We want our own three-phase synchronous servo motor for the packaging and assembly machine builders who already buy our drives. They put it on feed axes, through a belt or a pinion. Ratings are 3.0 Nm at stall, 2.7 Nm at 3000 rpm and 12 Nm peak, on our 400 V drive (560 V link, 2.1 A continuous, 9 A peak). No brake and no fan. The drive reads an absolute encoder by EnDat with 1 Vpp tracks, and a KTY83 sensor in the winding.

It has to go onto existing machines: 90 mm square flange to IEC 60072 FF100, with an 80 j6 pilot 3 mm high and four 7 mm holes on a 100 mm circle, M6 screws put in from the motor's side. Shaft end 14 k6 by 30 mm, 5 mm key, M5 centre thread. It sees 400 N sideways at the middle of the shaft end and 80 N along it, either way, and the bearings should last 10,000 hours like that at 3000 rpm. Customers keep their M23 cables, 8-pin power and 17-pin signal, with plugs 28 mm across. Both cables must be able to leave to the rear, or both to the same side. Keep everything, connectors included, within 265 mm behind the mounting face and 95 mm above the shaft axis, and under 5 kg. Halls are dusty, up to 40 °C, with splashing, so IP64. A fitter must be able to change the encoder with the motor still on the machine.

We plan 12,000 a year and want a factory cost of about 320 euros, encoder included. We have the usual motor works: presses, winding, turning, milling, grinding, potting, painting and assembly, plus suppliers for forgings, sheet metal, plastics, rubber, sintered parts, castings, profiles, boards and standard parts.

**Design reasoning**

**What the shaft has to carry**

1. *Load cases.* Rated power is 2.7 Nm x 314 rad/s = 848 W. The 400 N acts 15 mm ahead of the mounting face. With bearing centres 10 and 156.5 mm behind it, the front bearing takes 400 x 171.5 / 146.5 = 468 N and the rear one 68 N.

2. *Bearings: two sealed 6202.* A 90 N wave spring takes out the play, so the front bearing may see 170 N axially. The equivalent load is about 570 N, and with a rating of 7.65 kN the life is about 13,500 h at 3000 rpm. The smaller 6002 has the same bore but, rated at about 5.6 kN, would fall short of 10,000 h. The front bearing locates the shaft; the rear one slides, because shaft and housing grow differently.

3. *Shaft: C45.* At the front circlip groove, 14.3 mm across, bending is 400 N x 19.6 mm / 287 mm3 = 27 MPa, and 12 Nm adds 21 MPa of shear. Trebled for the notch, they combine to 136 MPa, against a fatigue strength of about 250 for plain C45.

**Getting 3 Nm out of 2.1 A**

4. *Eight poles in twelve teeth, one coil a tooth.* A distributed winding has coils that span a whole pole and cross each other at the ends. Here a coil head stands only about 8 mm out of the stack, which saves length and copper.

5. *Stack 85 mm long, 74.13 mm across.* With 288 turns a phase and 0.66 mWb a tooth, torque is 1.5 x 4 x 288 x 0.00066 x 2.97 A peak = 3.4 Nm. A 70 mm stack would give 2.8 Nm and fail. One of 80 mm would reach 3.2 Nm, but its peak would be only 11.7 Nm with magnets at 80 °C, 0.3 Nm short. The last 5 mm cost about 0.15 kg and some magnet, steel and copper. Teeth 6 mm wide carry 0.66 mWb / (6 x 85 mm2) = 1.3 T. At 3000 rpm the back-EMF between lines is about 292 V, within the 560 / √2 = 396 V that the link can supply.

6. *Rotor: two rings of eight NdFeB magnets.* The rings are offset by 7.5 degrees, half the 15 degree cogging period. At 3000 rpm a 9.5 g magnet pulls outward with about 16 N, which a 0.3 mm glass bandage carries easily: under 2 MPa, against several hundred. The running gap is 0.5 mm.

7. *Sheets: M400-50A, 0.5 mm.* The rotor sheet is punched from the centre of the stator sheet. This serves the cost aim: one strip and one progressive die make both.

**Joints that must hold when hot**

8. *Housing: 6063-T6, shrunk on the stator with 0.13 mm.* Screws or a key would cost space in the yoke. Aluminium outgrows steel here by 0.85 um a kelvin, so 0.05 mm is left at 110 °C, or 0.03 mm at the top of the bore's H6. In iron, the roughly 1.4 kg of body pieces would weigh 3.7 kg and break the 5 kg limit.

9. *Rotor packs: pressed on, 19.98 on 20.02 mm.* At peak each pack carries 6 Nm, which needs 2.2 MPa of grip at a friction of 0.1. The loosest fit should give about 28 MPa, so there is no key under the packs.

10. *Balancing discs: 6061-T6, shrunk on with 0.06 mm.* Steel discs would short-circuit the magnets' ends. At 155 °C 0.027 mm of the nominal fit is left, but only 0.006 mm with the bore at the top of H7. A circlip backs the rear disc.

**Two cables on an 80 mm body**

11. *Angled, swivelling M23 receptacles.* Straight ones would leave 55 mm above the body for receptacle, plug and cable bend. The angled heads end 82 mm above the axis.

12. *Staggered by 38 mm along and 29 mm across.* Side by side, a head turned towards its neighbour would hit it, since its mouth reaches 37.5 mm. In one line, the front plug would hit the rear head. Staggered, two 28 mm plugs pass with 1 mm between them to the rear and 10 mm to one side.

13. *Rear end in three pieces.* The shield carries the rear bearing and power connector. A separate encoder housing carries the signal connector, and a cover closes it. Cover and encoder housing share four M3 x 40 screws, so the encoder is reached without disturbing the bearing.

14. *Encoder: bought, optical, 56 mm.* It sits in a 1:10 cone under an M5 screw. A spring plate on two posts stops its body turning and gives way to shaft growth.

**400 V inside, splashes outside**

15. *Insulation.* Film liners and PPS end plates stand 3 mm beyond the stack, to keep wire and iron apart. Epoxy fills slots and ends and carries heat to the housing. A ring-shaped board joins the 24 coil ends.

16. *Leads.* Phase and sensor plugs are reached through a window in the shield, so the shield comes off without cutting wires. The leads loop round a shroud, with slack for 135 degrees of swivel either way.

17. *Seals.* Four O-rings close the body joints and two the connectors. Cord of 1.5 mm in 1.2 mm of depth is squeezed by 20 percent. A seventh keeps the rear outer ring from creeping. The front bearing is bonded in, and its own seal closes the shaft opening. A lip seal would add drag and length, and IP64 does not demand one.

**How each piece is made at 12,000 a year**

- Housing and encoder housing: extruded lengths, bored or turned, tapped or drilled, painted. The profile gives the housing its corner flutes for the M6 screws at no extra cost.
- Front flange, rear shield, rear cover: die-cast A380 with draft and about 0.5 mm of stock on machined faces. Hubs, ribs and posts come from the die.
- Shaft: turned, keyseat milled, seats ground between centres, encoder cone ground last.
- Sheets: stamped and interlocked in the die; the rotor bore is shaved for its press fit.
- End insulators: moulded PPS-GF40, one moulding for both ends.
- Balancing discs: turned from bar and drilled.
- Liners, separators and label: die-cut film. Wiring board: etched FR4.
- Bought: magnets, bearings, encoder, connectors, sensor, wire, resin, banding tape, pins, key, circlips, wave spring, lock washer, seals, screws.

**Order of assembly**

1. Press the pins into the rear insulator. Fit insulators and liners to the stack, wind the coils, solder the ends, add separators and sensor, solder on the board, and test.
2. Heat the housing to 180 °C, drop the stator in from the rear against its shoulder, and pot it.
3. Shrink on the front disc, press on the packs, bond the magnets, add the rear disc and circlip, bandage, balance, and press on the rear bearing.
4. Bond the front bearing into the flange, press the rotor in and fit the shaft circlip. Guide the rotor into the stator; the 35 mm rear bearing passes the 39.6 mm bore.
5. Fit the shield, then the wired power connector, its plugs and the earth lug.
6. Mount and align the encoder. Add its housing, signal connector and cover, then the label and key.

**Check against the brief**

- 3.0 Nm at stall: to be tested. It is 3.4 Nm cold, but about 3.2 with magnets at 80 °C, a reserve of only 5 percent on an estimate.
- 2.7 Nm at 3000 rpm, in 40 °C air: to be tested. At stall current the winding loses 3 x 4.8 ohm x 2.1² = 64 W cold and more hot, at 9.5 A/mm2. Winding temperature is the main risk. The rise has to be worked out before release; beyond class F, wire and stack must grow.
- 12 Nm peak at 9 A: to be tested with the motor hot. I estimate 13.1 Nm cold and 11.7 x 85 / 80 = 12.4 Nm with magnets at 80 °C, which leaves only 3 percent in hand on an estimate. At about 115 °C that is gone, so the magnets' temperature must be worked out too, and the stack lengthened if they get there.
- Drive, encoder, sensor and M23 cable interfaces; no brake or fan: met, but for the pin assignment, which has to be compared with the customers' cables.
- Flange and shaft end: met. An M6 head clears the flute's sides by 0.36 mm, so no washer fits. The M4 counterbores nick the pilot's edge by about 0.2 mm in four places.
- Side load and 10,000 h: met for fatigue, about 13,500 h. How long the grease lasts in the hot bearings is to be tested.
- Cable directions: met. With power to the rear and signal turned outward, the plug passes the signal head by only 0.5 mm.
- Length 265 mm: met, 242.5 mm to the connector mouth. Height 95 mm: met, 82 mm.
- Mass 5 kg: met by estimate. The pieces add up to about 4.6 kg, 8 percent under; a sample has to be weighed.
- IP64: to be tested. The shaft opening relies on the bearing's seal alone. If that leaks, the flange must make room for a lip seal, which isn't in the model.
- Encoder change on the machine: access is met, from the rear. Pulling the old encoder out of its cone, which holds by itself, is to be tested, and the new one must be aligned. The model has no jacking thread to free it; the encoder's maker has to be asked for one.
- 320 euros: not costed; that needs quotes before release. The shared lamination strip, extruded housings, cast end pieces and common insulator serve it.
- Still open: the discs stand near 210 MPa at 20 °C, against a yield of 240, the price of grip when hot. The seat's upper limit brings them to about 240, holes not counted. They need a stronger aluminium, such as 2024-T851 with a yield of about 400.

design.py (build123d, millimetres) builds the pieces and their assembly, and ends with product, the parts list, where each made piece names the folder of its shop programs. Its other words: bodies: what moves as one, the first standing still; joins: how the copies of a body hold; joints: a tree, each at 0 in the pose drawn; after: joints that move first; holds_by: the pair that keeps a setting, or hand, or load; flexible: thin and springy; stops: copies that meet at the end of a range; order: each copy with the way it comes from, and how far; show: about six seconds of the product at work; stands: false if it is held, hung or bolted down; mounted: what a wall, door or bench holds; along: threaded on before the wire is fixed; in_place: wound, tied or threaded where it sits; carries: the load of its use; yearly: how many are made in a year; spec: the ratings, loads, sizes and flows of such a product; drives: what moves each axis; tools: tool points with their payload; harnesses: wires and cables with their ends, holds and runs, cut to length. Part 1 of 2:

FILE: design.py
"""Three-phase synchronous servo motor: 90 mm flange, 3.0 Nm at stall, 2.7 Nm at 3000 rpm, 400 V, IP64, no brake.

Pieces on the shaft line are built along z, which points to the rear, with y up.
"""
from functools import cache
from math import cos, radians, sin, tan

from build123d import *


# Body
FLANGE_W, FLANGE_CORNER_D, FLANGE_T = 90, 117, 8
BODY_W, BODY_CORNER_D = 80, 100
HOUSING_L, SHIELD_L, ENCODER_HOUSING_L, COVER_T = 143, 36, 33, 5
AXIS_HEIGHT = FLANGE_W / 2
SHIELD_AT = FLANGE_T + HOUSING_L
ENCODER_HOUSING_AT = SHIELD_AT + SHIELD_L
COVER_AT = ENCODER_HOUSING_AT + ENCODER_HOUSING_L
FLUTE_AT, FLUTE_CORE_D, FLUTE_EDGE_R, FLUTE_ROOT_R = 30, 89, 3.5, 1.5
LABEL_L, LABEL_H, LABEL_T, LABEL_R, LABEL_AT = 90, 28, 0.2, 2, 75
STOCK = 0.5  # left on cast and extruded faces that are machined
LEAD_IN, CAST_R = 0.5, 0.8

# Mounting face: IEC 60072 FF100
PILOT_D, PILOT_H, RECESS_D, RECESS_FLOOR = 80, 3, 71, 1.5
BOLT_CIRCLE, BOLT_HOLE_D, BOLT_CHAMFER, OPENING_D = 100, 7, 0.3, 24

# Spigots and their O-rings
SMALL_SEAT_D, LARGE_SEAT_D, SPIGOT_L, SPIGOT_PLAY, SPIGOT_WALL = 73, 74, 6, 0.04, 3.5
CORD, GROOVE_AT, GROOVE_W, GROOVE_DEPTH = 1.5, 2, 2, 1.2
SEAL_RAMP_L, SEAL_RAMP_H = 1.2, 0.5
COVER_SEAT_D, COVER_SPIGOT_L, COVER_GROOVE_D, COVER_WALL = 71, 2.2, 75.2, 3
ENCODER_ROOM_D = 67
SHIELD_RECESS, COVER_RECESS = SHIELD_L - SPIGOT_L - 0.5, ENCODER_HOUSING_L - COVER_SPIGOT_L - 0.2

# Screws
M3_CLEAR, M4_CLEAR, M3_HEAD_SEAT_D, M4_HEAD_SEAT_D = 3.4, 4.5, 6, 7.5
FLANGE_SCREW_XY, FLANGE_SCREW_SEAT = (35.5, 25.2), 4.2
SHIELD_SCREW_XY, SHIELD_SCREW_SEAT = (33.5, 26), 6
COVER_SCREW_XY, COVER_SCREW_SEAT = (30.5, 33.5), 1.8
BODY_THREAD_L, SMALL_THREAD_L = 14, 7
BASE_THREAD_L, BASE_HOLE_L, BACKING_W, BACKING_Y = 6, 7, 6.4, 31  # a rib keeps the connectors' screw holes out of the sealed room

# Bearings 6202, with grooves to DIN 471 and DIN 472
BEARING_BORE, BEARING_D, BEARING_W, INNER_RING_D = 15, 35, 11, 21.4
FRONT_BEARING_AT, FRONT_HUB_END, HUB_D = 4.5, 20, 43
RELIEF_D, RELIEF_DEPTH = 30, 0.5
SHAFT_CLIP_T, SHAFT_GROOVE_D, SHAFT_GROOVE_W, SHAFT_CLIP_ANGLE = 1, 14.3, 1.1, 232
BORE_CLIP_T, BORE_GROOVE_D, BORE_GROOVE_W = 1.5, 37, 1.6
LOCATING_SEAT_D = BEARING_D + 0.02  # the front outer ring is bonded in, which also seals the seat
FLOATING_SEAT_D, SPRING_ROOM = BEARING_D, 1.5  # H6, in which the rear outer ring slides
CREEP_GROOVE_D, CREEP_GROOVE_AT = 37.5, 4.5  # for the O-ring that keeps it from creeping round

# Inside the rear shield
SHIELD_WALL, SHIELD_ROOM_D, SHIELD_HUB_END, SHIELD_HOLE_D, SHIELD_DRAFT = 4, 72, 16, 24, 0.6
POST_X, POST_W, POST_D, POST_TOP = 31.5, 6.2, 7.5, 22
EARTH_XY, EARTH_TOP, LOCK_WASHER_T, LUG_T = (14, -24.2), 11, 0.5, 0.8
SHROUD_D, SHROUD_END = 29, POST_TOP - 1  # keeps the leads off the shaft
WINDOW_R, WINDOW_W, WINDOW_SPAN = 27.1, 11.2, 48  # the stator's two plugs pass the bearing wall
SHIELD_SPIGOT_BORE, SHIELD_RIB_ANGLES = 68.2, (0, 60, 150, 180, 300)
RIB_T, SHIELD_CORE_XY = 3, (23.6, 34.5)
FRONT_CORE_XY, REAR_CORE_XY = (-26.6, 31.8), (-25.5, 32.1)  # beside the wire passage

# Shaft; its end to DIN 748, 14 k6 x 30
SHAFT_END_D, SHAFT_END_L, END_THREAD_L = 14, 30, 12.5
KEY_W, KEY_L, KEY_DEPTH, KEY_AT = 5, 20, 3, -15
KEY_SEAT_W = 4.97  # P9
SHOULDER_D = 14.96  # the hub's square shoulder, which also guides the front bearing onto its journal
JOURNAL_D, ABUTMENT_D, COLLAR_D, COLLAR_L, NECK_D, TAIL_D = 15.01, 21, 24, 4, 19.6, 14  # a 6202 wants shoulders of 19.2 at least
SHAFT_TAIL = 171
CONE_D, CONE_TAPER, CONE_L, CONE_THREAD_L = 9.25, 0.1, 9, 11  # encoder cone 1:10
CONE_SINK_L = 1.2  # a 60 degree seat for the centre, which keeps it off the cone

# Stator: 12 teeth
SHEET_T, SHEETS, STACK_AT = 0.5, 170, 40
STACK_L = SHEET_T * SHEETS
STACK_MID, STACK_END = STACK_AT + STACK_L / 2, STACK_AT + STACK_L
INTERLOCK_D, INTERLOCK_H, INTERLOCK_GRIP = 2, 0.25, 0.02
SHRINK_FIT = 0.13  # 0.11 at the top of H6, which is tight up to a housing temperature of 150 C; 140 MPa in the cold housing
STATOR_D, STATOR_BORE, TEETH = LARGE_SEAT_D + SHRINK_FIT, 39.6, 12
PITCH = 360 / TEETH
TOOTH_W, SLOT_TOP, SLOT_BOTTOM, SLOT_MOUTH, SLOT_R = 6, 21, 32.8, 2.6, 0.8
PEG_CIRCLE_R, PEG_HOLE_D = 33.5, 2
CREEPAGE = 3  # from wire to iron, for 400 V
FILM_T, LINER_PLAY, LINER_L, FLAP_L = 0.25, 0.05, STACK_L + 2 * CREEPAGE, CREEPAGE + 1
LINING = LINER_PLAY + FILM_T
SEPARATOR_W, SEPARATOR_L, SEPARATOR_R, SEPARATOR_AT = 11.6, STACK_L + 18, 1, 27.6
INSULATOR_D, INSULATOR_T, INSULATOR_WALL, INSULATOR_H, CROWN_H = 72.4, CREEPAGE, 1.7, 7.5, 1
GUARD_T, GUARD_W, GUARD_H, POST_FROM = 1, 8.4, 7.5, 31.7
PILLAR_W, PILLAR_H, PILLAR_ANGLE, BOARD_PEG_H = 4, 12, 75, 4
COIL_FROM, COIL_TO, WIRE_D, NEEDLE_GAP, WRAPS = SLOT_TOP + SLOT_R, POST_FROM - 0.1, 0.53, 1.8, 3
TERMINAL_D, TERMINAL_L, TERMINAL_DEPTH, TERMINAL_AT, TERMINAL_PITCH = 0.8, 11, 3, 32.9, 3.6
TERMINAL_SEAT_D, STAR_D, STAR_L = 0.86, 0.95, 2  # the pin's shank is free in its moulded seat, and only its star bites
BOARD_D, BOARD_BORE, BOARD_T, BOARD_AT = INSULATOR_D - INSULATOR_WALL, 41, 1.6, STACK_END + PILLAR_H
NOTCH_D, TERMINAL_HOLE_D = 1.6, 1.2
FIRST_COIL_ANGLE, PLUGS_R = 240, 26.9
HEADER_ANGLE, SENSOR_ANGLE = FIRST_COIL_ANGLE - 11, FIRST_COIL_ANGLE + PITCH / 2
HEADER_W, HEADER_L, HEADER_PITCH, HEADER_ROWS, HEADER_HOLE_D = 9.6, 12, 4.2, 5.5, 1.4  # Mini-Fit 2 x 2, 600 V 9 A, high-temperature grade
SENSOR_SOCKET_W, SENSOR_SOCKET_L, SENSOR_SOCKET_H = 6, 9, 17  # Micro-Fit 2
POTTING_H = PILLAR_H + BOARD_T + 3

# Rotor: 8 poles in two rings, offset by half a cogging period
POLES, CORE_D, CORE_BORE, CORE_RIB_W, CORE_RIB_H = 8, 32, 19.98, 1, 0.6
CORE_SEAT_D = CORE_BORE + 0.04  # H7/s6 in the packs' shaved bore; this fit alone carries the torque
PACK_SHEETS = SHEETS // 2
MAGNET_T, MAGNET_EDGE_T, MAGNET_SPAN, MAGNET_L, SKEW = 3, 1.2, 41, STACK_L / 2, 7.5
BANDAGE_T = 0.3
CORE_HOLE_D, CORE_HOLE_R = 2.5, 13.2
DISC_D, DISC_T, DISC_HOLES, DISC_HOLE_D, DISC_HOLE_R = 37, 4, 12, 3, 14.5
DISC_BORE = CORE_SEAT_D - 0.06  # H7, a shrink fit that stays tight on the hot rotor
DISC_CLIP_T, DISC_GROOVE_D, DISC_GROOVE_W = 1.2, 19, 1.3  # DIN 471 20 x 1.2, the stop behind the rear disc
LAND_D, LAND_L = 19.95, 2  # backs that circlip, and guides the packs over its groove

# Encoder
ENCODER_AT, ENCODER_D, ENCODER_L, COUPLING_T, ENCODER_SCREW_SEAT = SHIELD_AT + POST_TOP, 56, 32, 0.5, 20
SOCKET_Y, SOCKET_L, SOCKET_H = -18, 7, 7
BRIDGE_XY, BRIDGE_H = (22, 0), 3

# Connectors: M23 x 1, angled, swivelling
POWER_X, POWER_AT, SIGNAL_X, SIGNAL_AT = 16, 167, -13, 205  # a 28 mm power plug passes the back of the signal head
BASE_W, BASE_T, BASE_SCREW_PITCH, SWIVEL_D, SWIVEL_H, PASSAGE_D = 25.7, 3, 20, 23.6, 10, 16
BARREL_D, BARREL_H, BARREL_W, BARREL_TOP = 26.6, 29, 24, 42
ELBOW_BACK, COLLAR_FROM, COLLAR_TO, SLEEVE_FROM, MOUTH = -14.5, 10, 21.5, 28.5, 37.5
CAP_JOINT, CAP_TAIL_W, CAP_FROM = -4.5, 14, 13
INSERT_D, INSERT_FROM, INSERT_TO, PIN_L = 19, 15, 25, 9
COMB_H, COMB_T, COMB_AT = 9, 3, 5
PHASE_GRIP, SENSOR_GRIP, SIGNAL_GRIP = (-1.8, 4), (2.4, 2.8), (-1.8, 3.2)  # height in the comb, bore
BEAD_D, BEAD_L, BEAD_AT = 21.6, 1.5, 24
SCREW_FLUTE_D, RIDGE_W, MARK_D, MARK_AT = 6, 9.5, 3, 15
SWIVEL_RANGE, STOP_SPAN = 270, 20


def polar(r, angle):
    return r * cos(radians(angle)), r * sin(radians(angle))


def corners(x, y):
    return [(x, y), (-x, y), (-x, -y), (x, -y)]


POWER_PINS = {"1": (5.2, -2.4), "2": (0, 0), "3": (-5.2, -2.4), "4": (0, -5.8)}
AUXILIARY_PINS = {name: polar(6, 36 + 36 * k) for k, name in enumerate("ABCD")}
SIGNAL_PINS = {**{str(1 + k): polar(6.3, 120 + 30 * k) for k in range(11)},
               **{str(12 + k): polar(3.2, 126 + 72 * k) for k in range(5)}, "17": (0, 0)}
BASE_SCREWS = corners(BASE_SCREW_PITCH / 2, BASE_SCREW_PITCH / 2)
UP = (Align.CENTER, Align.CENTER, Align.MIN)


def half_section(*points):
    """The section of a round feature from (diameter, z) pairs, to be revolved about z."""
    with BuildSketch(Plane.XZ) as section:
        with BuildLine():
            Polyline([(d / 2, z) for d, z in points], close=True)
        make_face()
    return section.sketch


def clipped_square(width, corner_d, z):
    """A square whose corners are turned off."""
    with BuildSketch(Plane.XY.offset(z)) as outline:
        Rectangle(width, width)
        Circle(corner_d / 2, mode=Mode.INTERSECT)
    return outline.sketch


def circles(places, d, z):
    with BuildSketch(Plane.XY.offset(z)) as pattern:
        with Locations(*places):
            Circle(d / 2)
    return pattern.sketch


def cones(places, d_low, z_low, d_high, z_high):
    """Drafted bosses, pegs or cores."""
    with BuildPart() as pattern:
        with Locations(*[(x, y, z_low) for x, y in places]):
            Cone(d_low / 2, d_high / 2, z_high - z_low, align=UP)
    return pattern.part


def rims(builder, z, *diameters):
    """The round edges of these diameters at height z."""
    level = builder.edges().filter_by(GeomType.CIRCLE).filter_by_position(Axis.Z, z - 0.01, z + 0.01)
    return [edge for edge in level if any(abs(2 * edge.radius - d) < 0.01 for d in diameters)]


def uprights(builder):
    """The edges along z where the last rib meets a wall."""
    return [edge for edge in builder.edges(Select.NEW) if abs((edge % 0.5).Z) > 0.9]


def spigot(seat_d, face, way):
    """(diameter, z) along a spigot with an O-ring groove, from its root on a face to its tip."""
    d, root = seat_d - SPIGOT_PLAY, seat_d - 2 * GROOVE_DEPTH
    steps = [(d, 0), (d, GROOVE_AT), (root, GROOVE_AT), (root, GROOVE_AT + GROOVE_W), (d, GROOVE_AT + GROOVE_W),
             (d, SPIGOT_L - LEAD_IN), (d - 2 * LEAD_IN, SPIGOT_L)]
    return [(across, face + way * along) for across, along in steps]


def connector_holes(x, z):
    """The wire passage and four M3 threads under a connector, on the body's top face."""
    with BuildSketch(Plane(origin=(-x, BODY_W / 2, z), x_dir=(1, 0, 0), z_dir=(0, -1, 0))) as passage:
        Circle(PASSAGE_D / 2)
    with BuildSketch(Plane(origin=(-x, BODY_W / 2, z), x_dir=(1, 0, 0), z_dir=(0, -1, 0))) as threads:
        with Locations(*BASE_SCREWS):
            Circle(1.5)
    return passage.sketch, threads.sketch


PASSAGE_DEPTH = 16


# ---------------------------------------------------------------- body

@cache
def flange_casting():
    """The flange as it leaves the die, parted at its front face."""
    rim, back, tip = -PILOT_H - STOCK, FLANGE_T + STOCK, FLANGE_T + SPIGOT_L + STOCK
    pocket_d = SMALL_SEAT_D - 2 * SPIGOT_WALL
    with BuildPart() as casting:
        loft([clipped_square(FLANGE_W + 0.2, FLANGE_CORNER_D + 0.2, -STOCK), clipped_square(FLANGE_W - 0.3, FLANGE_CORNER_D - 0.3, back)])
        revolve(half_section((0, rim), (PILOT_D + 0.8, rim), (PILOT_D + 1.2, -STOCK), (0, -STOCK)), Axis.Z)
        revolve(half_section((0, back), (SMALL_SEAT_D + 1.2, back), (SMALL_SEAT_D + 0.7, tip), (0, tip)), Axis.Z)
        revolve(half_section((0, rim), (RECESS_D + 0.2, rim), (RECESS_D - 1.2, RECESS_FLOOR), (0, RECESS_FLOOR)), Axis.Z, mode=Mode.SUBTRACT)
        fillet(rims(casting, RECESS_FLOOR, RECESS_D - 1.2), 1.5)
        # ribbed pocket round the bearing hub
        revolve(half_section((0, FRONT_BEARING_AT), (pocket_d - 1.2, FRONT_BEARING_AT), (pocket_d, tip), (0, tip)), Axis.Z, mode=Mode.SUBTRACT)
        revolve(half_section((0, FRONT_BEARING_AT), (HUB_D + 1.4, FRONT_BEARING_AT), (HUB_D, FRONT_HUB_END + STOCK), (0, FRONT_HUB_END + STOCK)), Axis.Z)
        fillet(rims(casting, FRONT_BEARING_AT, HUB_D + 1.4, pocket_d - 1.2), 1.5)
        with BuildSketch(Plane.XY.offset(FRONT_BEARING_AT - 0.5)):
            with PolarLocations((HUB_D + pocket_d) / 4, 6, 30):
                Rectangle(14, RIB_T + 0.6)
        extrude(amount=8, taper=3.5)
        fillet(casting.edges(Select.NEW), CAST_R)
        revolve(half_section((0, RECESS_FLOOR), (OPENING_D - 1.4, RECESS_FLOOR), (OPENING_D - 0.6, FRONT_BEARING_AT + STOCK),
                             (BEARING_D - 1.9, FRONT_BEARING_AT + STOCK), (BEARING_D - 0.6, FRONT_HUB_END + STOCK), (0, FRONT_HUB_END + STOCK)),
                Axis.Z, mode=Mode.SUBTRACT)
        fillet(rims(casting, -STOCK, PILOT_D + 1.2) + rims(casting, back, SMALL_SEAT_D + 1.2)
               + rims(casting, FRONT_BEARING_AT + STOCK, BEARING_D - 1.9), CAST_R)
    return casting.part


BOLT_HOLES = [polar(BOLT_CIRCLE / 2, 45 + 90 * k) for k in range(4)]
BORE_GROOVE_AT = FRONT_BEARING_AT + BEARING_W
PILOT_CHAMFER = 0.4


def make_front_flange():
    past = FLANGE_CORNER_D + 2
    with BuildPart() as flange:
        add(flange_casting())
        # mounting face and pilot
        revolve(half_section((past, 0), (PILOT_D, 0), (PILOT_D, PILOT_CHAMFER - PILOT_H), (PILOT_D - 2 * PILOT_CHAMFER, -PILOT_H),
                             (0, -PILOT_H), (0, -5), (past, -5)), Axis.Z, mode=Mode.SUBTRACT)
        # back face and spigot
        revolve(half_section((past, FLANGE_T), *spigot(SMALL_SEAT_D, FLANGE_T, 1), (60, FLANGE_T + SPIGOT_L), (60, FRONT_HUB_END), (past, FRONT_HUB_END)),
                Axis.Z, mode=Mode.SUBTRACT)
        # shaft opening, relief for the bearing's seal, bearing seat and circlip groove
        revolve(half_section((0, RECESS_FLOOR), (OPENING_D + 2 * LEAD_IN, RECESS_FLOOR), (OPENING_D, RECESS_FLOOR + LEAD_IN),
                             (OPENING_D, FRONT_BEARING_AT - RELIEF_DEPTH), (RELIEF_D, FRONT_BEARING_AT - RELIEF_DEPTH), (RELIEF_D, FRONT_BEARING_AT),
                             (LOCATING_SEAT_D, FRONT_BEARING_AT), (LOCATING_SEAT_D, BORE_GROOVE_AT), (BORE_GROOVE_D, BORE_GROOVE_AT),
                             (BORE_GROOVE_D, BORE_GROOVE_AT + BORE_GROOVE_W), (LOCATING_SEAT_D, BORE_GROOVE_AT + BORE_GROOVE_W),
                             (LOCATING_SEAT_D, FRONT_HUB_END - LEAD_IN), (LOCATING_SEAT_D + 2 * LEAD_IN, FRONT_HUB_END), (HUB_D + 2, FRONT_HUB_END),
                             (HUB_D + 2, FRONT_HUB_END + 1), (0, FRONT_HUB_END + 1)), Axis.Z, mode=Mode.SUBTRACT)
        extrude(circles(BOLT_HOLES, BOLT_HOLE_D, 0), FLANGE_T, mode=Mode.SUBTRACT)
        chamfer(rims(flange, 0, BOLT_HOLE_D), BOLT_CHAMFER)
        extrude(circles(corners(*FLANGE_SCREW_XY), M4_CLEAR, 0), FLANGE_T, mode=Mode.SUBTRACT)
        # the counterbores nick the pilot
        extrude(circles(corners(*FLANGE_SCREW_XY), M4_HEAD_SEAT_D, -PILOT_H), PILOT_H + FLANGE_SCREW_SEAT, mode=Mode.SUBTRACT)
    return flange.part


def housing_outline():
    """A square with a flute in each corner, for the mounting screws and their key."""
    with BuildSketch() as outline:
        RectangleRounded(BODY_W, 2 * FLUTE_AT, FLUTE_EDGE_R)
        RectangleRounded(2 * FLUTE_AT, BODY_W, FLUTE_EDGE_R)
        with BuildSketch(mode=Mode.PRIVATE) as core:
            Circle(FLUTE_CORE_D / 2)
            Rectangle(BODY_W - 10, BODY_W - 10, mode=Mode.INTERSECT)
        add(core.sketch)
        fillet([v for v in outline.vertices() if abs(Vector(v).length - FLUTE_CORE_D / 2) < 0.01], FLUTE_ROOT_R)
    return outline.sketch


STATOR_SHOULDER = STACK_AT - FLANGE_T


def make_housing():
    with BuildPart() as housing:
        extrude(housing_outline(), HOUSING_L)
        # heated to 180 C it takes the stator from the rear, against a shoulder
        revolve(half_section((0, 0), (SMALL_SEAT_D + 2 * SEAL_RAMP_H, 0), (SMALL_SEAT_D, SEAL_RAMP_L), (SMALL_SEAT_D, STATOR_SHOULDER),
                             (LARGE_SEAT_D, STATOR_SHOULDER), (LARGE_SEAT_D, HOUSING_L - SEAL_RAMP_L), (LARGE_SEAT_D + 2 * SEAL_RAMP_H, HOUSING_L),
                             (0, HOUSING_L)), Axis.Z, mode=Mode.SUBTRACT)
        extrude(circles(corners(*FLANGE_SCREW_XY), 4, 0), BODY_THREAD_L + 3, mode=Mode.SUBTRACT)
        extrude(circles(corners(*SHIELD_SCREW_XY), 4, HOUSING_L), -BODY_THREAD_L - 3, mode=Mode.SUBTRACT)
    return housing.part


def shield_outline(z, grow, top):
    with BuildSketch(Plane.XY.offset(z)) as outline:
        with Locations((0, top)):
            Rectangle(BODY_W + 2 * grow, top + BODY_W / 2 + grow, align=(Align.CENTER, Align.MAX))
        Circle(BODY_CORNER_D / 2 + grow, mode=Mode.INTERSECT)
    return outline.sketch


def passage_core(depth, above=2):
    """The slide that forms the wire passage under the power connector."""
    with BuildPart() as core:
        with Locations(Plane(origin=(-POWER_X, BODY_W / 2 - depth, POWER_AT - SHIELD_AT), z_dir=(0, 1, 0))):
            Cone(PASSAGE_D / 2 - 0.04 * depth, PASSAGE_D / 2 + 0.04 * above, depth + above, align=UP)
    return core.part


@cache
def shield_casting():
    """The rear shield as the two die halves form it, parted at its front face; its top carries stock."""
    end, tip = SHIELD_L + STOCK, -SPIGOT_L - STOCK
    with BuildPart() as casting:
        loft([shield_outline(-STOCK, SHIELD_DRAFT / 2, BODY_W / 2 + 0.3 + SHIELD_DRAFT), shield_outline(end, -SHIELD_DRAFT / 2, BODY_W / 2 + 0.3)])
        # spigot, room, hub and its shroud, ribs, encoder posts and earth boss
        revolve(half_section((SHIELD_SPIGOT_BORE - 0.9, -STOCK), (LARGE_SEAT_D + 1.2, -STOCK), (LARGE_SEAT_D + 0.7, tip), (SHIELD_SPIGOT_BORE, tip)), Axis.Z)
        revolve(half_section((0, SHIELD_HUB_END), (HUB_D - 2, SHIELD_HUB_END), (HUB_D - 0.8, SHIELD_WALL), (SHIELD_ROOM_D - 2, SHIELD_WALL),
                             (SHIELD_ROOM_D, end), (0, end)), Axis.Z, mode=Mode.SUBTRACT)
        for side in (1, -1):
            for z, width in ((SHIELD_WALL - 0.5, POST_W + 1.4), (POST_TOP + STOCK, POST_W)):
                with BuildSketch(Plane.XY.offset(z)):
                    SlotCenterPoint((side * (POST_X + 2), 0), (side * POST_X, 0), width)
            loft()
            fillet(uprights(casting), CAST_R)
        for z, grow in ((SHIELD_WALL - 0.5, 0.7), (SHIELD_RECESS - 0.5, 0)):
            with BuildSketch(Plane.XY.offset(z)):
                with Locations((BASE_SCREW_PITCH / 2 - POWER_X, BACKING_Y - grow)):
                    RectangleRounded(BACKING_W + 2 * grow, 8, 1.5 + grow, align=(Align.CENTER, Align.MIN))
        loft()
        fillet(uprights(casting), CAST_R)
        add(cones([EARTH_XY], 10, SHIELD_WALL - 0.5, 9, EARTH_TOP + STOCK))
        fillet(casting.edges().filter_by_position(Axis.Z, SHIELD_WALL - 0.01, SHIELD_WALL + 0.01), CAST_R - 0.2)
        with BuildSketch(Plane.XY.offset(SHIELD_WALL - 0.5)):
            with Locations(*[Rot(0, 0, angle) * Pos((HUB_D + SHIELD_ROOM_D) / 4 - 1, 0) for angle in SHIELD_RIB_ANGLES]):
                Rectangle(17, RIB_T + 0.6)
        extrude(amount=6, taper=4)
        fillet(casting.edges(Select.NEW), CAST_R - 0.3)
        add(cones([(0, 0)], SHROUD_D + 0.8, SHIELD_HUB_END, SHROUD_D, SHROUD_END))
        fillet(rims(casting, SHIELD_HUB_END, SHROUD_D + 0.8), CAST_R)
        seat_end = BEARING_W + SPRING_ROOM - STOCK
        revolve(half_section((0, -STOCK), (BEARING_D - 0.6, -STOCK), (BEARING_D - 1.8, seat_end), (SHIELD_HOLE_D + 1.1, seat_end),
                             (SHIELD_HOLE_D, SHROUD_END), (0, SHROUD_END)), Axis.Z, mode=Mode.SUBTRACT)
        fillet(rims(casting, -STOCK, SHIELD_SPIGOT_BORE - 0.9, LARGE_SEAT_D + 1.2) + rims(casting, seat_end, BEARING_D - 1.8), CAST_R)
        # window for the stator's plugs
        for z, width in ((-STOCK, WINDOW_W), (SHIELD_WALL + 1, WINDOW_W + 0.8)):
            with BuildSketch(Plane.XY.offset(z)):
                with BuildLine(mode=Mode.PRIVATE):
                    middle = CenterArc((0, 0), WINDOW_R, FIRST_COIL_ANGLE - WINDOW_SPAN / 2, WINDOW_SPAN)
                SlotArc(middle, width)
        loft(mode=Mode.SUBTRACT)
        # outside the sealed room the corners are cored out, and have wells for the shield's screws
        right, _, *lower = corners(*SHIELD_CORE_XY)
        add(cones([right, *lower], 4.8, 2.5, 6.6, end), mode=Mode.SUBTRACT)
        add(cones([REAR_CORE_XY], 3.9, 21, 5.2, end), mode=Mode.SUBTRACT)
        add(cones([FRONT_CORE_XY], 4.6, -STOCK, 3.3, 14.5), mode=Mode.SUBTRACT)
        add(cones(corners(*SHIELD_SCREW_XY), M4_HEAD_SEAT_D, SHIELD_SCREW_SEAT, M4_HEAD_SEAT_D + 1.3, end), mode=Mode.SUBTRACT)
    return casting.part


def make_rear_shield():
    past, seat_end = BODY_CORNER_D + 2, BEARING_W + SPRING_ROOM
    _, threads = connector_holes(POWER_X, POWER_AT - SHIELD_AT)
    with BuildPart() as shield:
        add(shield_casting())
        add(passage_core(PASSAGE_DEPTH), mode=Mode.SUBTRACT)
        # front face, spigot and the floating bearing's seat
        revolve(half_section((past, 0), *spigot(LARGE_SEAT_D, 0, -1), (60, -SPIGOT_L), (60, -8), (past, -8)), Axis.Z, mode=Mode.SUBTRACT)
        revolve(half_section((0, -STOCK), (FLOATING_SEAT_D + 2 * LEAD_IN, -STOCK), (FLOATING_SEAT_D, LEAD_IN - STOCK), (FLOATING_SEAT_D, seat_end),
                             (0, seat_end)), Axis.Z, mode=Mode.SUBTRACT)
        extrude(circles([(0, 0)], CREEP_GROOVE_D, CREEP_GROOVE_AT), GROOVE_W, mode=Mode.SUBTRACT)
        # rear face, and the seat of the encoder housing
        revolve(half_section((0, SHIELD_RECESS), (SMALL_SEAT_D, SHIELD_RECESS), (SMALL_SEAT_D, SHIELD_L - SEAL_RAMP_L),
                             (SMALL_SEAT_D + 2 * SEAL_RAMP_H, SHIELD_L), (past, SHIELD_L), (past, SHIELD_L + 1), (0, SHIELD_L + 1)), Axis.Z, mode=Mode.SUBTRACT)
        # the top is milled flat for the power connector
        with Locations((0, BODY_W / 2, 0)):
            Box(BODY_W, 2, SHIELD_L, align=(Align.CENTER, Align.MIN, Align.MIN), mode=Mode.SUBTRACT)
        # the inner two threads are blind; the outer two run out into the corner's cores, outside the seals
        extrude(threads, BASE_HOLE_L, mode=Mode.SUBTRACT)
        extrude(threads.faces().group_by(Axis.X)[0], BASE_HOLE_L + 2, mode=Mode.SUBTRACT)
        posts = [(POST_X, 0), (-POST_X, 0)]
        extrude(circles(posts, POST_D, POST_TOP), SHIELD_L - POST_TOP, mode=Mode.SUBTRACT)
        extrude(circles(posts, 3, POST_TOP), -SMALL_THREAD_L - 2, mode=Mode.SUBTRACT)
        extrude(circles([EARTH_XY], 10, EARTH_TOP), 1, mode=Mode.SUBTRACT)
        extrude(circles([EARTH_XY], 4, EARTH_TOP), -EARTH_TOP - 1, mode=Mode.SUBTRACT)
        extrude(circles(corners(*SHIELD_SCREW_XY), M4_CLEAR, 0), SHIELD_SCREW_SEAT, mode=Mode.SUBTRACT)
        extrude(circles(corners(*COVER_SCREW_XY), 3, SHIELD_L), -SMALL_THREAD_L - 2, mode=Mode.SUBTRACT)
    return shield.part


def encoder_room():
    """The extrusion's hollow, with a rib under the connector's inner screws"""
    with BuildSketch() as room:
        Circle(ENCODER_ROOM_D / 2)
        with Locations((-SIGNAL_X - BASE_SCREW_PITCH / 2, BACKING_Y)):
            Rectangle(BACKING_W, 8, align=(Align.CENTER, Align.MIN), mode=Mode.SUBTRACT)
        fillet([corner for corner in room.vertices() if corner.Y >= BACKING_Y - 0.1], CAST_R)
    return room.sketch


def make_encoder_housing():
    past, end = BODY_CORNER_D + 2, ENCODER_HOUSING_L
    passage, threads = connector_holes(SIGNAL_X, SIGNAL_AT - ENCODER_HOUSING_AT)
    with BuildPart() as housing:
        extrude(clipped_square(BODY_W, BODY_CORNER_D, -SPIGOT_L), SPIGOT_L + end)
        extrude(encoder_room(), end, both=True, mode=Mode.SUBTRACT)
        # spigot, and the steps for the cover and its O-ring
        revolve(half_section((past, 0), *spigot(SMALL_SEAT_D, 0, -1), (past, -SPIGOT_L)), Axis.Z, mode=Mode.SUBTRACT)
        revolve(half_section((0, COVER_RECESS), (COVER_SEAT_D, COVER_RECESS), (COVER_SEAT_D, end - GROOVE_DEPTH), (COVER_GROOVE_D, end - GROOVE_DEPTH),
                             (COVER_GROOVE_D, end), (0, end)), Axis.Z, mode=Mode.SUBTRACT)
        extrude(passage, PASSAGE_DEPTH, mode=Mode.SUBTRACT)
        extrude(threads, BASE_HOLE_L, mode=Mode.SUBTRACT)
        extrude(circles(corners(*COVER_SCREW_XY), M3_CLEAR, 0), end, mode=Mode.SUBTRACT)
    return housing.part


@cache
def cover_casting():
    """The cover as it leaves the die, parted at its joint face."""
    tip, floor = -COVER_SPIGOT_L - STOCK, COVER_T - COVER_WALL
    with BuildPart() as casting:
        loft([clipped_square(BODY_W, BODY_CORNER_D, -STOCK), clipped_square(BODY_W - 0.4, BODY_CORNER_D - 0.4, COVER_T)])
        revolve(half_section((0, tip), (COVER_SEAT_D + 0.8, tip), (COVER_SEAT_D + 1.1, -STOCK), (0, -STOCK)), Axis.Z)
        revolve(half_section((0, tip), (COVER_SEAT_D - 5, tip), (COVER_SEAT_D - 6, floor), (0, floor)), Axis.Z, mode=Mode.SUBTRACT)
        fillet(rims(casting, floor, COVER_SEAT_D - 6) + rims(casting, -STOCK, COVER_SEAT_D + 1.1), CAST_R)
    return casting.part


def make_rear_cover():
    past, d = BODY_CORNER_D + 2, COVER_SEAT_D - SPIGOT_PLAY
    with BuildPart() as cover:
        add(cover_casting())
        revolve(half_section((past, 0), (d, 0), (d, LEAD_IN - COVER_SPIGOT_L), (d - 2 * LEAD_IN, -COVER_SPIGOT_L), (0, -COVER_SPIGOT_L), (0, -4), (past, -4)),
                Axis.Z, mode=Mode.SUBTRACT)
        with Locations(Plane.XY.offset(COVER_T)), Locations(*corners(*COVER_SCREW_XY)):
            CounterBoreHole(M3_CLEAR / 2, M3_HEAD_SEAT_D / 2, COVER_T - COVER_SCREW_SEAT)
    return cover.part


def make_label():
    with BuildPart() as label:
        with BuildSketch():
            RectangleRounded(LABEL_L, LABEL_H, LABEL_R)
        extrude(amount=LABEL_T)
    return label.part


# ---------------------------------------------------------------- rotor

CORE_FROM, CORE_TO = STACK_AT - DISC_T, STACK_END + DISC_T
DISC_GROOVE_AT = CORE_TO + LEAD_IN  # behind the seat's lead-in, which leaves room for packs that come out long
LAND_TO = DISC_GROOVE_AT + DISC_GROOVE_W + LAND_L
SEAT_LEAD_IN = [(LAND_D, DISC_GROOVE_AT), (CORE_SEAT_D, CORE_TO)]
SHAFT_GROOVE_AT = FRONT_BEARING_AT - SHAFT_CLIP_T - 0.05
CENTRE_SINK_D, END_HOLE_L = 7.5, END_THREAD_L + 4
CONE_END_D, CONE_HOLE_L = CONE_D - CONE_TAPER * CONE_L, CONE_L + CONE_THREAD_L + 3
CONE_MOUTH_D = CONE_D - CONE_TAPER * CONE_SINK_L
CONE = [(CONE_MOUTH_D + 2 * CONE_SINK_L * tan(radians(30)), SHAFT_TAIL), (CONE_MOUTH_D, SHAFT_TAIL - CONE_SINK_L), (CONE_END_D, SHAFT_TAIL - CONE_L)]
# (diameter, z) from each end of the shaft to its collar
SHAFT_FRONT = [(SHAFT_END_D - 1.6, -SHAFT_END_L), (SHAFT_END_D, 0.8 - SHAFT_END_L), (SHAFT_END_D, 0), (SHOULDER_D, 0), (SHOULDER_D, SHAFT_GROOVE_AT),
               (JOURNAL_D, SHAFT_GROOVE_AT + SHAFT_GROOVE_W), (JOURNAL_D, BORE_GROOVE_AT), (ABUTMENT_D - 2 * LEAD_IN, BORE_GROOVE_AT),
               (ABUTMENT_D, BORE_GROOVE_AT + LEAD_IN), (ABUTMENT_D, CORE_FROM - COLLAR_L - 2), (COLLAR_D, CORE_FROM - COLLAR_L), (COLLAR_D, CORE_FROM)]
SHAFT_REAR = [(TAIL_D - 2 * LEAD_IN, SHAFT_TAIL), (TAIL_D, SHAFT_TAIL - LEAD_IN), (TAIL_D, SHIELD_AT + BEARING_W + 2), (JOURNAL_D, SHIELD_AT + BEARING_W + 1),
              (JOURNAL_D, SHIELD_AT), (NECK_D, SHIELD_AT), (NECK_D, LAND_TO + 1), (LAND_D, LAND_TO), *SEAT_LEAD_IN, (CORE_SEAT_D, CORE_FROM)]


def make_shaft():
    with BuildPart() as shaft:
        revolve(half_section((0, -SHAFT_END_L), *SHAFT_FRONT, *SHAFT_REAR[::-1], (0, SHAFT_TAIL)), Axis.Z)
        for root, at, width in ((SHAFT_GROOVE_D, SHAFT_GROOVE_AT, SHAFT_GROOVE_W), (DISC_GROOVE_D, DISC_GROOVE_AT, DISC_GROOVE_W)):
            revolve(half_section((root, at), (COLLAR_D, at), (COLLAR_D, at + width), (root, at + width)), Axis.Z, mode=Mode.SUBTRACT)
        # centre thread DIN 332 M5
        with Locations(Plane(origin=(0, 0, -SHAFT_END_L), z_dir=(0, 0, -1))):
            CounterSinkHole(2.5, CENTRE_SINK_D / 2, END_HOLE_L, 60)
        # the encoder's cone, with an M5 thread behind it
        revolve(half_section((0, SHAFT_TAIL), *CONE, (5, SHAFT_TAIL - CONE_L), (5, SHAFT_TAIL - CONE_HOLE_L), (0, SHAFT_TAIL - CONE_HOLE_L)),
                Axis.Z, mode=Mode.SUBTRACT)
        with BuildSketch(Plane.YZ.offset(SHAFT_END_D / 2 - KEY_DEPTH)):
            with Locations((0, KEY_AT)):
                SlotOverall(KEY_L, KEY_SEAT_W, rotation=90)
        extrude(amount=KEY_W, mode=Mode.SUBTRACT)
    return shaft.part


def rotor_outline():
    """A disc with a rib between each pair of magnets."""
    with BuildSketch() as outline:
        Circle(CORE_D / 2)
        with PolarLocations(CORE_D / 2, POLES, 180 / POLES):
            RectangleRounded(2 * CORE_RIB_H, CORE_RIB_W, 0.25)
    return outline.sketch


def interlocked(plain, places):
    """A sheet with half-sheared pegs, which the die presses into the pits of the next sheet."""
    with BuildPart() as sheet:
        add(plain)
        extrude(circles(places, INTERLOCK_D + INTERLOCK_GRIP, SHEET_T), INTERLOCK_H)
        extrude(circles(places, INTERLOCK_D, 0), INTERLOCK_H, mode=Mode.SUBTRACT)
    return sheet.part


def pierced(plain, places):
    """A pack's last sheet has holes in place of pegs, and so parts it from the next pack."""
    with BuildPart() as sheet:
        add(plain)
        with Locations(*places):
            Hole(INTERLOCK_D / 2)
    return sheet.part


CORE_HOLES = [polar(CORE_HOLE_R, 360 / POLES * k) for k in range(POLES)]
ROTOR_INTERLOCKS = [polar(CORE_HOLE_R, 180 / POLES + 90 * k) for k in range(4)]


def rotor_sheet():
    with BuildPart() as sheet:
        extrude(rotor_outline(), SHEET_T)
        Hole(CORE_BORE / 2)
        # a hole under each pole, where little flux runs, lowers the inertia
        with Locations(*CORE_HOLES):
            Hole(CORE_HOLE_D / 2)
    return sheet.part


def make_rotor_lamination():
    return interlocked(rotor_sheet(), ROTOR_INTERLOCKS)


def make_rotor_end_lamination():
    return pierced(rotor_sheet(), ROTOR_INTERLOCKS)


def make_balancing_disc():
    """Heated to 200 C and shrunk on the shaft. Its holes take the balancing putty."""
    with BuildPart() as disc:
        revolve(half_section((DISC_BORE + 2 * LEAD_IN, 0), (DISC_D - 2 * LEAD_IN, 0), (DISC_D, LEAD_IN), (DISC_D, DISC_T), (DISC_BORE, DISC_T),
                             (DISC_BORE, LEAD_IN)), Axis.Z)
        with PolarLocations(DISC_HOLE_R, DISC_HOLES):
            Hole(DISC_HOLE_D / 2)
    return disc.part


def make_magnet():
    """Thinner at its edges, for a field that is nearly a sine."""
    r, half = CORE_D / 2, MAGNET_SPAN / 2
    with BuildPart() as magnet:
        with BuildSketch():
            with BuildLine():
                inner = ThreePointArc(polar(r, -half), (r, 0), polar(r, half))
                outer = ThreePointArc(polar(r + MAGNET_EDGE_T, -half), (r + MAGNET_T, 0), polar(r + MAGNET_EDGE_T, half))
                Line(inner @ 0, outer @ 0)
                Line(inner @ 1, outer @ 1)
            make_face()
        extrude(amount=MAGNET_L)
    return magnet.part


def make_bandage():
    with BuildPart() as bandage:
        Cylinder(CORE_D / 2 + MAGNET_T + BANDAGE_T, STACK_L, align=UP)
        Hole(CORE_D / 2 + MAGNET_T)
    return bandage.part


# ---------------------------------------------------------------- stator

def beside_tooth(along, across):
    """A point of the slot that lies on the x axis, measured along and across the tooth below it."""
    point = Vector(along, across).rotate(Axis.Z, -PITCH / 2)
    return point.X, point.Y


def room_beside_tooth(along, gap):
    """From a tooth's centre line to where a gap is left in the middle of the slot."""
    return along * tan(radians(PITCH / 2)) - gap / 2 / cos(radians(PITCH / 2))


def slot_wall(gap, inset, end):
    """Corners of a slot's wall, from one tooth tip round to the other; the two ends lie a gap apart and run on to x = end."""
    top, flank, bottom = SLOT_TOP + inset, TOOTH_W / 2 + inset, SLOT_BOTTOM - inset
    side = [(end, -gap / 2), beside_tooth(top, room_beside_tooth(top, gap)), beside_tooth(top, flank), beside_tooth(bottom, flank)]
    return [*side, (bottom / cos(radians(PITCH / 2)), 0), *[(x, -y) for x, y in side[::-1]]]


SLOT = slot_wall(SLOT_MOUTH, 0, STATOR_BORE / 2 - 1)
FLAP_END = SLOT[1][0] + FLAP_L
LINER_OUTSIDE, LINER_INSIDE = slot_wall(NEEDLE_GAP - 2 * FILM_T, LINER_PLAY, FLAP_END), slot_wall(NEEDLE_GAP, LINING, FLAP_END)


def slots():
    with BuildSketch() as slot:
        with BuildLine():
            FilletPolyline(SLOT[1:-1], radius=SLOT_R)
            Polyline(*SLOT[-2:], *SLOT[:2])
        make_face()
    with BuildSketch() as pattern:
        with PolarLocations(0, TEETH, PITCH / 2):
            add(slot.sketch)
    return pattern.sketch


PEGS = [polar(PEG_CIRCLE_R, 120 * k) for k in range(3)]
STATOR_INTERLOCKS = [polar(PEG_CIRCLE_R, PITCH * k) for k in range(1, TEETH, 2)]
BOARD_PEGS = [polar(BOARD_D / 2, PILLAR_ANGLE + 120 * k) for k in range(3)]
TERMINALS = [(TERMINAL_AT, TERMINAL_PITCH / 2), (TERMINAL_AT, -TERMINAL_PITCH / 2)]  # a coil's start and its finish


@cache
def stator_sheet():
    with BuildPart() as sheet:
        Cylinder(STATOR_D / 2, SHEET_T, align=UP)
        Hole(STATOR_BORE / 2)
        extrude(slots(), SHEET_T, mode=Mode.SUBTRACT)
        with Locations(*PEGS):
            Hole(PEG_HOLE_D / 2)
    return sheet.part


def make_stator_lamination():
    return interlocked(stator_sheet(), STATOR_INTERLOCKS)


def make_stator_end_lamination():
    return pierced(stator_sheet(), STATOR_INTERLOCKS)


def crown_cores():
    """They hollow the insulator's crowns from the stack's side."""
    with BuildPart() as cores:
        with BuildSketch():
            with PolarLocations(COIL_FROM, TEETH):
                RectangleRounded(COIL_TO - COIL_FROM, TOOTH_W / 2, 0.5, align=(Align.MIN, Align.CENTER))
        extrude(amount=INSULATOR_T - CROWN_H, taper=2)
    return cores.part


@cache
def make_end_insulator():
    """Covers the stack's end and backs the liners' overhang: a crown under each coil, a guard before it, a terminal post behind it."""
    wall_h = INSULATOR_H - INSULATOR_T
    with BuildPart() as insulator:
        with BuildSketch():
            Circle(INSULATOR_D / 2)
            RegularPolygon(SLOT_TOP - GUARD_T, TEETH, major_radius=False, rotation=PITCH / 2, mode=Mode.SUBTRACT)
        extrude(amount=INSULATOR_T)
        extrude(slots(), INSULATOR_T, mode=Mode.SUBTRACT)
        inner_d = INSULATOR_D - 2 * INSULATOR_WALL
        revolve(half_section((inner_d, INSULATOR_T), (INSULATOR_D, INSULATOR_T), (INSULATOR_D - 0.1, INSULATOR_H), (inner_d + 0.1, INSULATOR_H)), Axis.Z)
        fillet(rims(insulator, INSULATOR_T, inner_d), 0.45)
        with BuildSketch(Plane.XY.offset(INSULATOR_T)):
            with PolarLocations(SLOT_TOP - GUARD_T / 2, TEETH):
                Rectangle(GUARD_T, GUARD_W)
        extrude(amount=GUARD_H - INSULATOR_T, taper=0.6)
        with BuildSketch(Plane.XY.offset(INSULATOR_T)):
            with PolarLocations((COIL_FROM + COIL_TO) / 2, TEETH):
                Rectangle(COIL_TO - COIL_FROM - 0.2, TOOTH_W - 0.2)
        extrude(amount=CROWN_H, taper=42)
        with BuildSketch(Plane.XY.offset(INSULATOR_T)):
            with PolarLocations(POST_FROM, TEETH):
                Rectangle(BOARD_D / 2 - POST_FROM, TOOTH_W - 0.1, align=(Align.MIN, Align.CENTER))
        extrude(amount=wall_h, taper=0.6)
        with Locations((0, 0, INSULATOR_H)), PolarLocations(0, TEETH), Locations(*TERMINALS):
            Hole(TERMINAL_SEAT_D / 2, TERMINAL_DEPTH)
        add(crown_cores(), mode=Mode.SUBTRACT)
        add(cones(PEGS, PEG_HOLE_D - 0.4, -2.5, PEG_HOLE_D - 0.2, 0))
        # three pillars carry the board, and their pegs lead it onto the terminal pins
        with BuildSketch(Plane.XY.offset(INSULATOR_H)):
            with PolarLocations(BOARD_D / 2 - 0.04, len(BOARD_PEGS), PILLAR_ANGLE):
                Rectangle(INSULATOR_WALL - 0.2, PILLAR_W)
        extrude(amount=PILLAR_H - INSULATOR_H, taper=0.6)
        add(cones(BOARD_PEGS, NOTCH_D - 0.3, PILLAR_H, NOTCH_D - 0.6, PILLAR_H + BOARD_PEG_H))
    return insulator.part


def make_terminal_pin():
    """Tinned bronze, with a point at each end and a star of four ridges that cut into the insulator."""
    with BuildPart() as pin:
        Cylinder(TERMINAL_D / 2, TERMINAL_L, align=UP)
        chamfer(pin.edges().filter_by(GeomType.CIRCLE), 0.25)
        with BuildSketch(Plane.XY.offset(TERMINAL_DEPTH / 2)):
            RegularPolygon(STAR_D / 2, 4)
        extrude(amount=STAR_L / 2, both=True)
    return pin.part


def make_slot_liner():
    """Folded film, which goes in pinched and springs open. Its flaps stand out of the slot's mouth during winding, and are then tucked in over the coils."""
    with BuildPart() as liner:
        with BuildSketch():
            with BuildLine():
                FilletPolyline(LINER_OUTSIDE, radius=SLOT_R - LINER_PLAY)
                FilletPolyline(LINER_INSIDE, radius=SLOT_R - LINING)
                Line(LINER_OUTSIDE[0], LINER_INSIDE[0])
                Line(LINER_OUTSIDE[-1], LINER_INSIDE[-1])
            make_face()
        extrude(amount=LINER_L / 2, both=True)
    return liner.part


def make_phase_separator():
    with BuildPart() as separator:
        with BuildSketch():
            RectangleRounded(SEPARATOR_W, SEPARATOR_L, SEPARATOR_R)
        extrude(amount=FILM_T / 2, both=True)
    return separator.part


def coil_section(along, half_width):
    """One turn's outline round the tooth and the insulators' crowns."""
    build = half_width - TOOTH_W / 2 - LINING
    with BuildSketch(Plane.YZ.offset(along)) as section:
        RectangleRounded(2 * half_width, STACK_L + 2 * (INSULATOR_T + CROWN_H + build), CROWN_H + build)
    return section.sketch


POST_LEVEL = STACK_L / 2 + INSULATOR_H

@cache
def coil_envelope():
    with BuildPart() as envelope:
        loft([coil_section(along, room_beside_tooth(along, NEEDLE_GAP)) for along in (COIL_FROM, COIL_TO)])
        # the needle wraps the wire's start and finish round their terminal pins
        extrude(circles(TERMINALS, TERMINAL_D + 2 * WIRE_D, POST_LEVEL), WRAPS * WIRE_D)
        with BuildSketch(Plane.YZ.offset(TERMINAL_AT)):
            with Locations(*[(across, POST_LEVEL + 0.6 * WIRE_D) for _, across in TERMINALS]):
                Circle(WIRE_D / 2)
        extrude(amount=COIL_TO - TERMINAL_AT - 0.3)
    return envelope.part


def make_coil():
    """72 turns round one tooth, 1.2 ohm, with a gap for the winding needle to each neighbour."""
    with BuildPart() as coil:
        add(coil_envelope())
        extrude(coil_section(SLOT_TOP, TOOTH_W / 2 + LINING), SLOT_BOTTOM - SLOT_TOP, mode=Mode.SUBTRACT)
        extrude(circles(TERMINALS, TERMINAL_D + 0.04, POST_LEVEL), WRAPS * WIRE_D, mode=Mode.SUBTRACT)
    return coil.part


IN_SLOT = Pos(SEPARATOR_AT, 0, 0) * Rot(90, 0, 0)
SENSOR_END = SEPARATOR_L / 2 + SENSOR_SOCKET_H


def make_temperature_sensor():
    """A carrier strip that stands in for one separator. Its bead lies between two coil heads, in two sleeves, and is wired to a keyed socket."""
    with BuildPart() as sensor:
        add(make_phase_separator())
        with Locations((PLUGS_R - SEPARATOR_AT, SENSOR_END)):
            Box(SENSOR_SOCKET_W, SENSOR_SOCKET_H, SENSOR_SOCKET_L, align=(Align.CENTER, Align.MAX, Align.CENTER))
            Box(4.1, 12.2, 7.1, mode=Mode.SUBTRACT)
    return sensor.part


def potting(way, bore):
    """Resin cast under vacuum between the housing and a mandrel, in one pour through the slots; z = 0 is the middle of the stack."""
    stack_end = Plane(origin=(0, 0, way * STACK_L / 2), x_dir=(1, 0, 0), z_dir=(0, 0, way))
    with BuildPart() as resin:
        with BuildSketch(stack_end.offset(INSULATOR_T)):
            Circle(bore / 2)
            Circle(STATOR_BORE / 2, mode=Mode.SUBTRACT)
        extrude(amount=POTTING_H - INSULATOR_T)
        with BuildSketch(stack_end):
            Circle(bore / 2)
            Circle(INSULATOR_D / 2, mode=Mode.SUBTRACT)
        extrude(amount=INSULATOR_T)
        add(stack_end.location * make_end_insulator(), mode=Mode.SUBTRACT)
        with PolarLocations(0, TEETH):
            add(coil_envelope(), mode=Mode.SUBTRACT)
        with PolarLocations(SEPARATOR_AT, TEETH, PITCH / 2):
            Box(SEPARATOR_W, FILM_T, SEPARATOR_L, mode=Mode.SUBTRACT)
    return resin.part


def make_front_potting():
    return potting(-1, SMALL_SEAT_D)


def make_slot_potting():
    """The same pour between the coils of one slot, and in its mouth, which it closes like a wedge."""
    side = [(STATOR_BORE / 2, -SLOT_MOUTH / 2), SLOT[1], LINER_OUTSIDE[1], LINER_OUTSIDE[0], LINER_INSIDE[0],
            beside_tooth(COIL_TO, room_beside_tooth(COIL_TO, NEEDLE_GAP)), beside_tooth(COIL_TO, TOOTH_W / 2 + LINING)]
    other = [(x, -y) for x, y in side]
    with BuildPart() as resin:
        with BuildSketch():
            with BuildLine():
                Polyline(*other[::-1], *side)
                FilletPolyline(side[-1], *LINER_INSIDE[3:-3], other[-1], radius=SLOT_R - LINING)
            make_face()
            with Locations((SEPARATOR_AT, 0)):
                Rectangle(SEPARATOR_W, FILM_T, mode=Mode.SUBTRACT)
        extrude(amount=LINER_L / 2, both=True)
    return resin.part


def make_rear_potting():
    with BuildPart() as resin:
        add(potting(1, LARGE_SEAT_D))
        extrude(Pos(0, 0, BOARD_AT - STACK_MID) * board_outline(), BOARD_T, mode=Mode.SUBTRACT)
        with Locations((0, 0, POST_LEVEL - TERMINAL_DEPTH)), PolarLocations(0, TEETH), Locations(*TERMINALS):
            Cylinder(TERMINAL_D / 2, TERMINAL_L, align=UP, mode=Mode.SUBTRACT)
        with Locations(Rot(0, 0, SENSOR_ANGLE) * Pos(PLUGS_R, 0, SEPARATOR_L / 2)):
            Box(SENSOR_SOCKET_W, SENSOR_SOCKET_L, SENSOR_SOCKET_H, align=UP, mode=Mode.SUBTRACT)
        with Locations(Rot(0, 0, HEADER_ANGLE) * Pos(PLUGS_R, 0, BOARD_AT + BOARD_T - STACK_MID)):
            Box(HEADER_W, HEADER_L, POTTING_H, align=UP, mode=Mode.SUBTRACT)
            with GridLocations(HEADER_PITCH, HEADER_ROWS, 2, 2):
                Cylinder(1.1, 7, mode=Mode.SUBTRACT)  # its soldered tails
    return resin.part


def board_outline():
    """A ring, notched for the insulator's pegs and for the sensor's socket, which it locates."""
    with BuildSketch() as outline:
        Circle(BOARD_D / 2)
        Circle(BOARD_BORE / 2, mode=Mode.SUBTRACT)
        with Locations(*BOARD_PEGS):
            Circle(NOTCH_D / 2, mode=Mode.SUBTRACT)
        with Locations(Rot(0, 0, SENSOR_ANGLE) * Pos(PLUGS_R + SENSOR_SOCKET_W / 2 + 0.2, 0)):
            RectangleRounded(2 * SENSOR_SOCKET_W, SENSOR_SOCKET_L + 0.4, 0.6, align=(Align.MAX, Align.CENTER), mode=Mode.SUBTRACT)
    return outline.sketch


def make_wiring_board():
    with BuildPart() as board:
        extrude(board_outline(), BOARD_T)
        with PolarLocations(0, TEETH), Locations(*TERMINALS):
            Hole(TERMINAL_HOLE_D / 2)
        with Locations(Rot(0, 0, HEADER_ANGLE) * Pos(PLUGS_R, 0)), GridLocations(HEADER_PITCH, HEADER_ROWS, 2, 2):
            Hole(HEADER_HOLE_D / 2)
    return board.part


# ---------------------------------------------------------------- bought units

def make_encoder_body():
    with BuildPart() as body:
        revolve(half_section((14.1, COUPLING_T), (46, COUPLING_T), (46, 3), (ENCODER_D - 2, 3), (ENCODER_D - 2, 12), (ENCODER_D, 12),
                             (ENCODER_D, ENCODER_L - 1), (ENCODER_D - 2, ENCODER_L), (19, ENCODER_L), (10, ENCODER_L - 4), (10, 26.1), (18.1, 26.1),
                             (18.1, 2.9), (14.1, 2.9)), Axis.Z)
        # stator coupling: a spring plate, stiff in torsion and soft along the shaft
        with BuildSketch():
            Circle(25)
            SlotCenterToCenter(2 * POST_X, 6)
            with GridLocations(2 * POST_X, 0, 2, 1):
                Circle(1.6, mode=Mode.SUBTRACT)
            Circle(17, mode=Mode.SUBTRACT)
        extrude(amount=COUPLING_T)
        # keyed socket, DF11 2 x 6
        with Locations((0, SOCKET_Y, ENCODER_L + SOCKET_H / 2)):
            Box(SOCKET_L, 16, SOCKET_H)
            with Locations((SOCKET_L / 2, 0, 0)):
                Box(9.2, 14.2, 5.2, mode=Mode.SUBTRACT)
        # bridge for the tie that relieves the plug
        with Locations((*BRIDGE_XY, ENCODER_L)):
            Box(3, 7, BRIDGE_H, align=UP)
            Box(3, 4, BRIDGE_H - 1.2, align=UP, mode=Mode.SUBTRACT)
    return body.part


def make_encoder_shaft():
    gauge = SHAFT_TAIL - ENCODER_AT
    with BuildPart() as shaft:
        revolve(half_section((5.3, gauge - CONE_L + 1), (CONE_END_D + CONE_TAPER, gauge - CONE_L + 1), (CONE_D + CONE_TAPER, gauge + 1), (14, gauge + 1),
                             (14, 3), (18, 3), (18, 26), (9, 26), (9, ENCODER_SCREW_SEAT), (5.3, ENCODER_SCREW_SEAT)), Axis.Z)
    return shaft.part


def make_connector_base():
    with BuildPart() as base:
        with BuildSketch():
            RectangleRounded(BASE_W, BASE_W, 2.5)
        extrude(amount=BASE_T)
        fillet(base.edges().group_by(Axis.Z)[-1], 0.5)
        Cylinder(SWIVEL_D / 2, SWIVEL_H, align=UP)
        chamfer(base.edges().group_by(Axis.Z)[-1], 0.4)
        extrude(circles(BASE_SCREWS, SCREW_FLUTE_D, BASE_T), SWIVEL_H, mode=Mode.SUBTRACT)
        extrude(circles(BASE_SCREWS, 3.2, 0), BASE_T, mode=Mode.SUBTRACT)
        # the swivel's bore with its retaining groove, the O-ring's groove and the stop's track
        revolve(half_section((0, 0), (PASSAGE_D, 0), (PASSAGE_D, 3.9), (20.1, 3.9), (20.1, 5.05), (19.1, 5.05), (19.1, SWIVEL_H), (0, SWIVEL_H)),
                Axis.Z, mode=Mode.SUBTRACT)
        revolve(half_section((17.5, 0), (21.5, 0), (21.5, GROOVE_DEPTH), (17.5, GROOVE_DEPTH)), Axis.Z, mode=Mode.SUBTRACT)
        revolve(half_section((18, 5.9), (21.2, 5.9), (21.2, 8.6), (18, 8.6)), Axis.Z, SWIVEL_RANGE + STOP_SPAN, mode=Mode.SUBTRACT)
    return base.part


BARREL = Plane(origin=(0, 0, BARREL_H), x_dir=(-1, 0, 0), z_dir=(0, 1, 0))
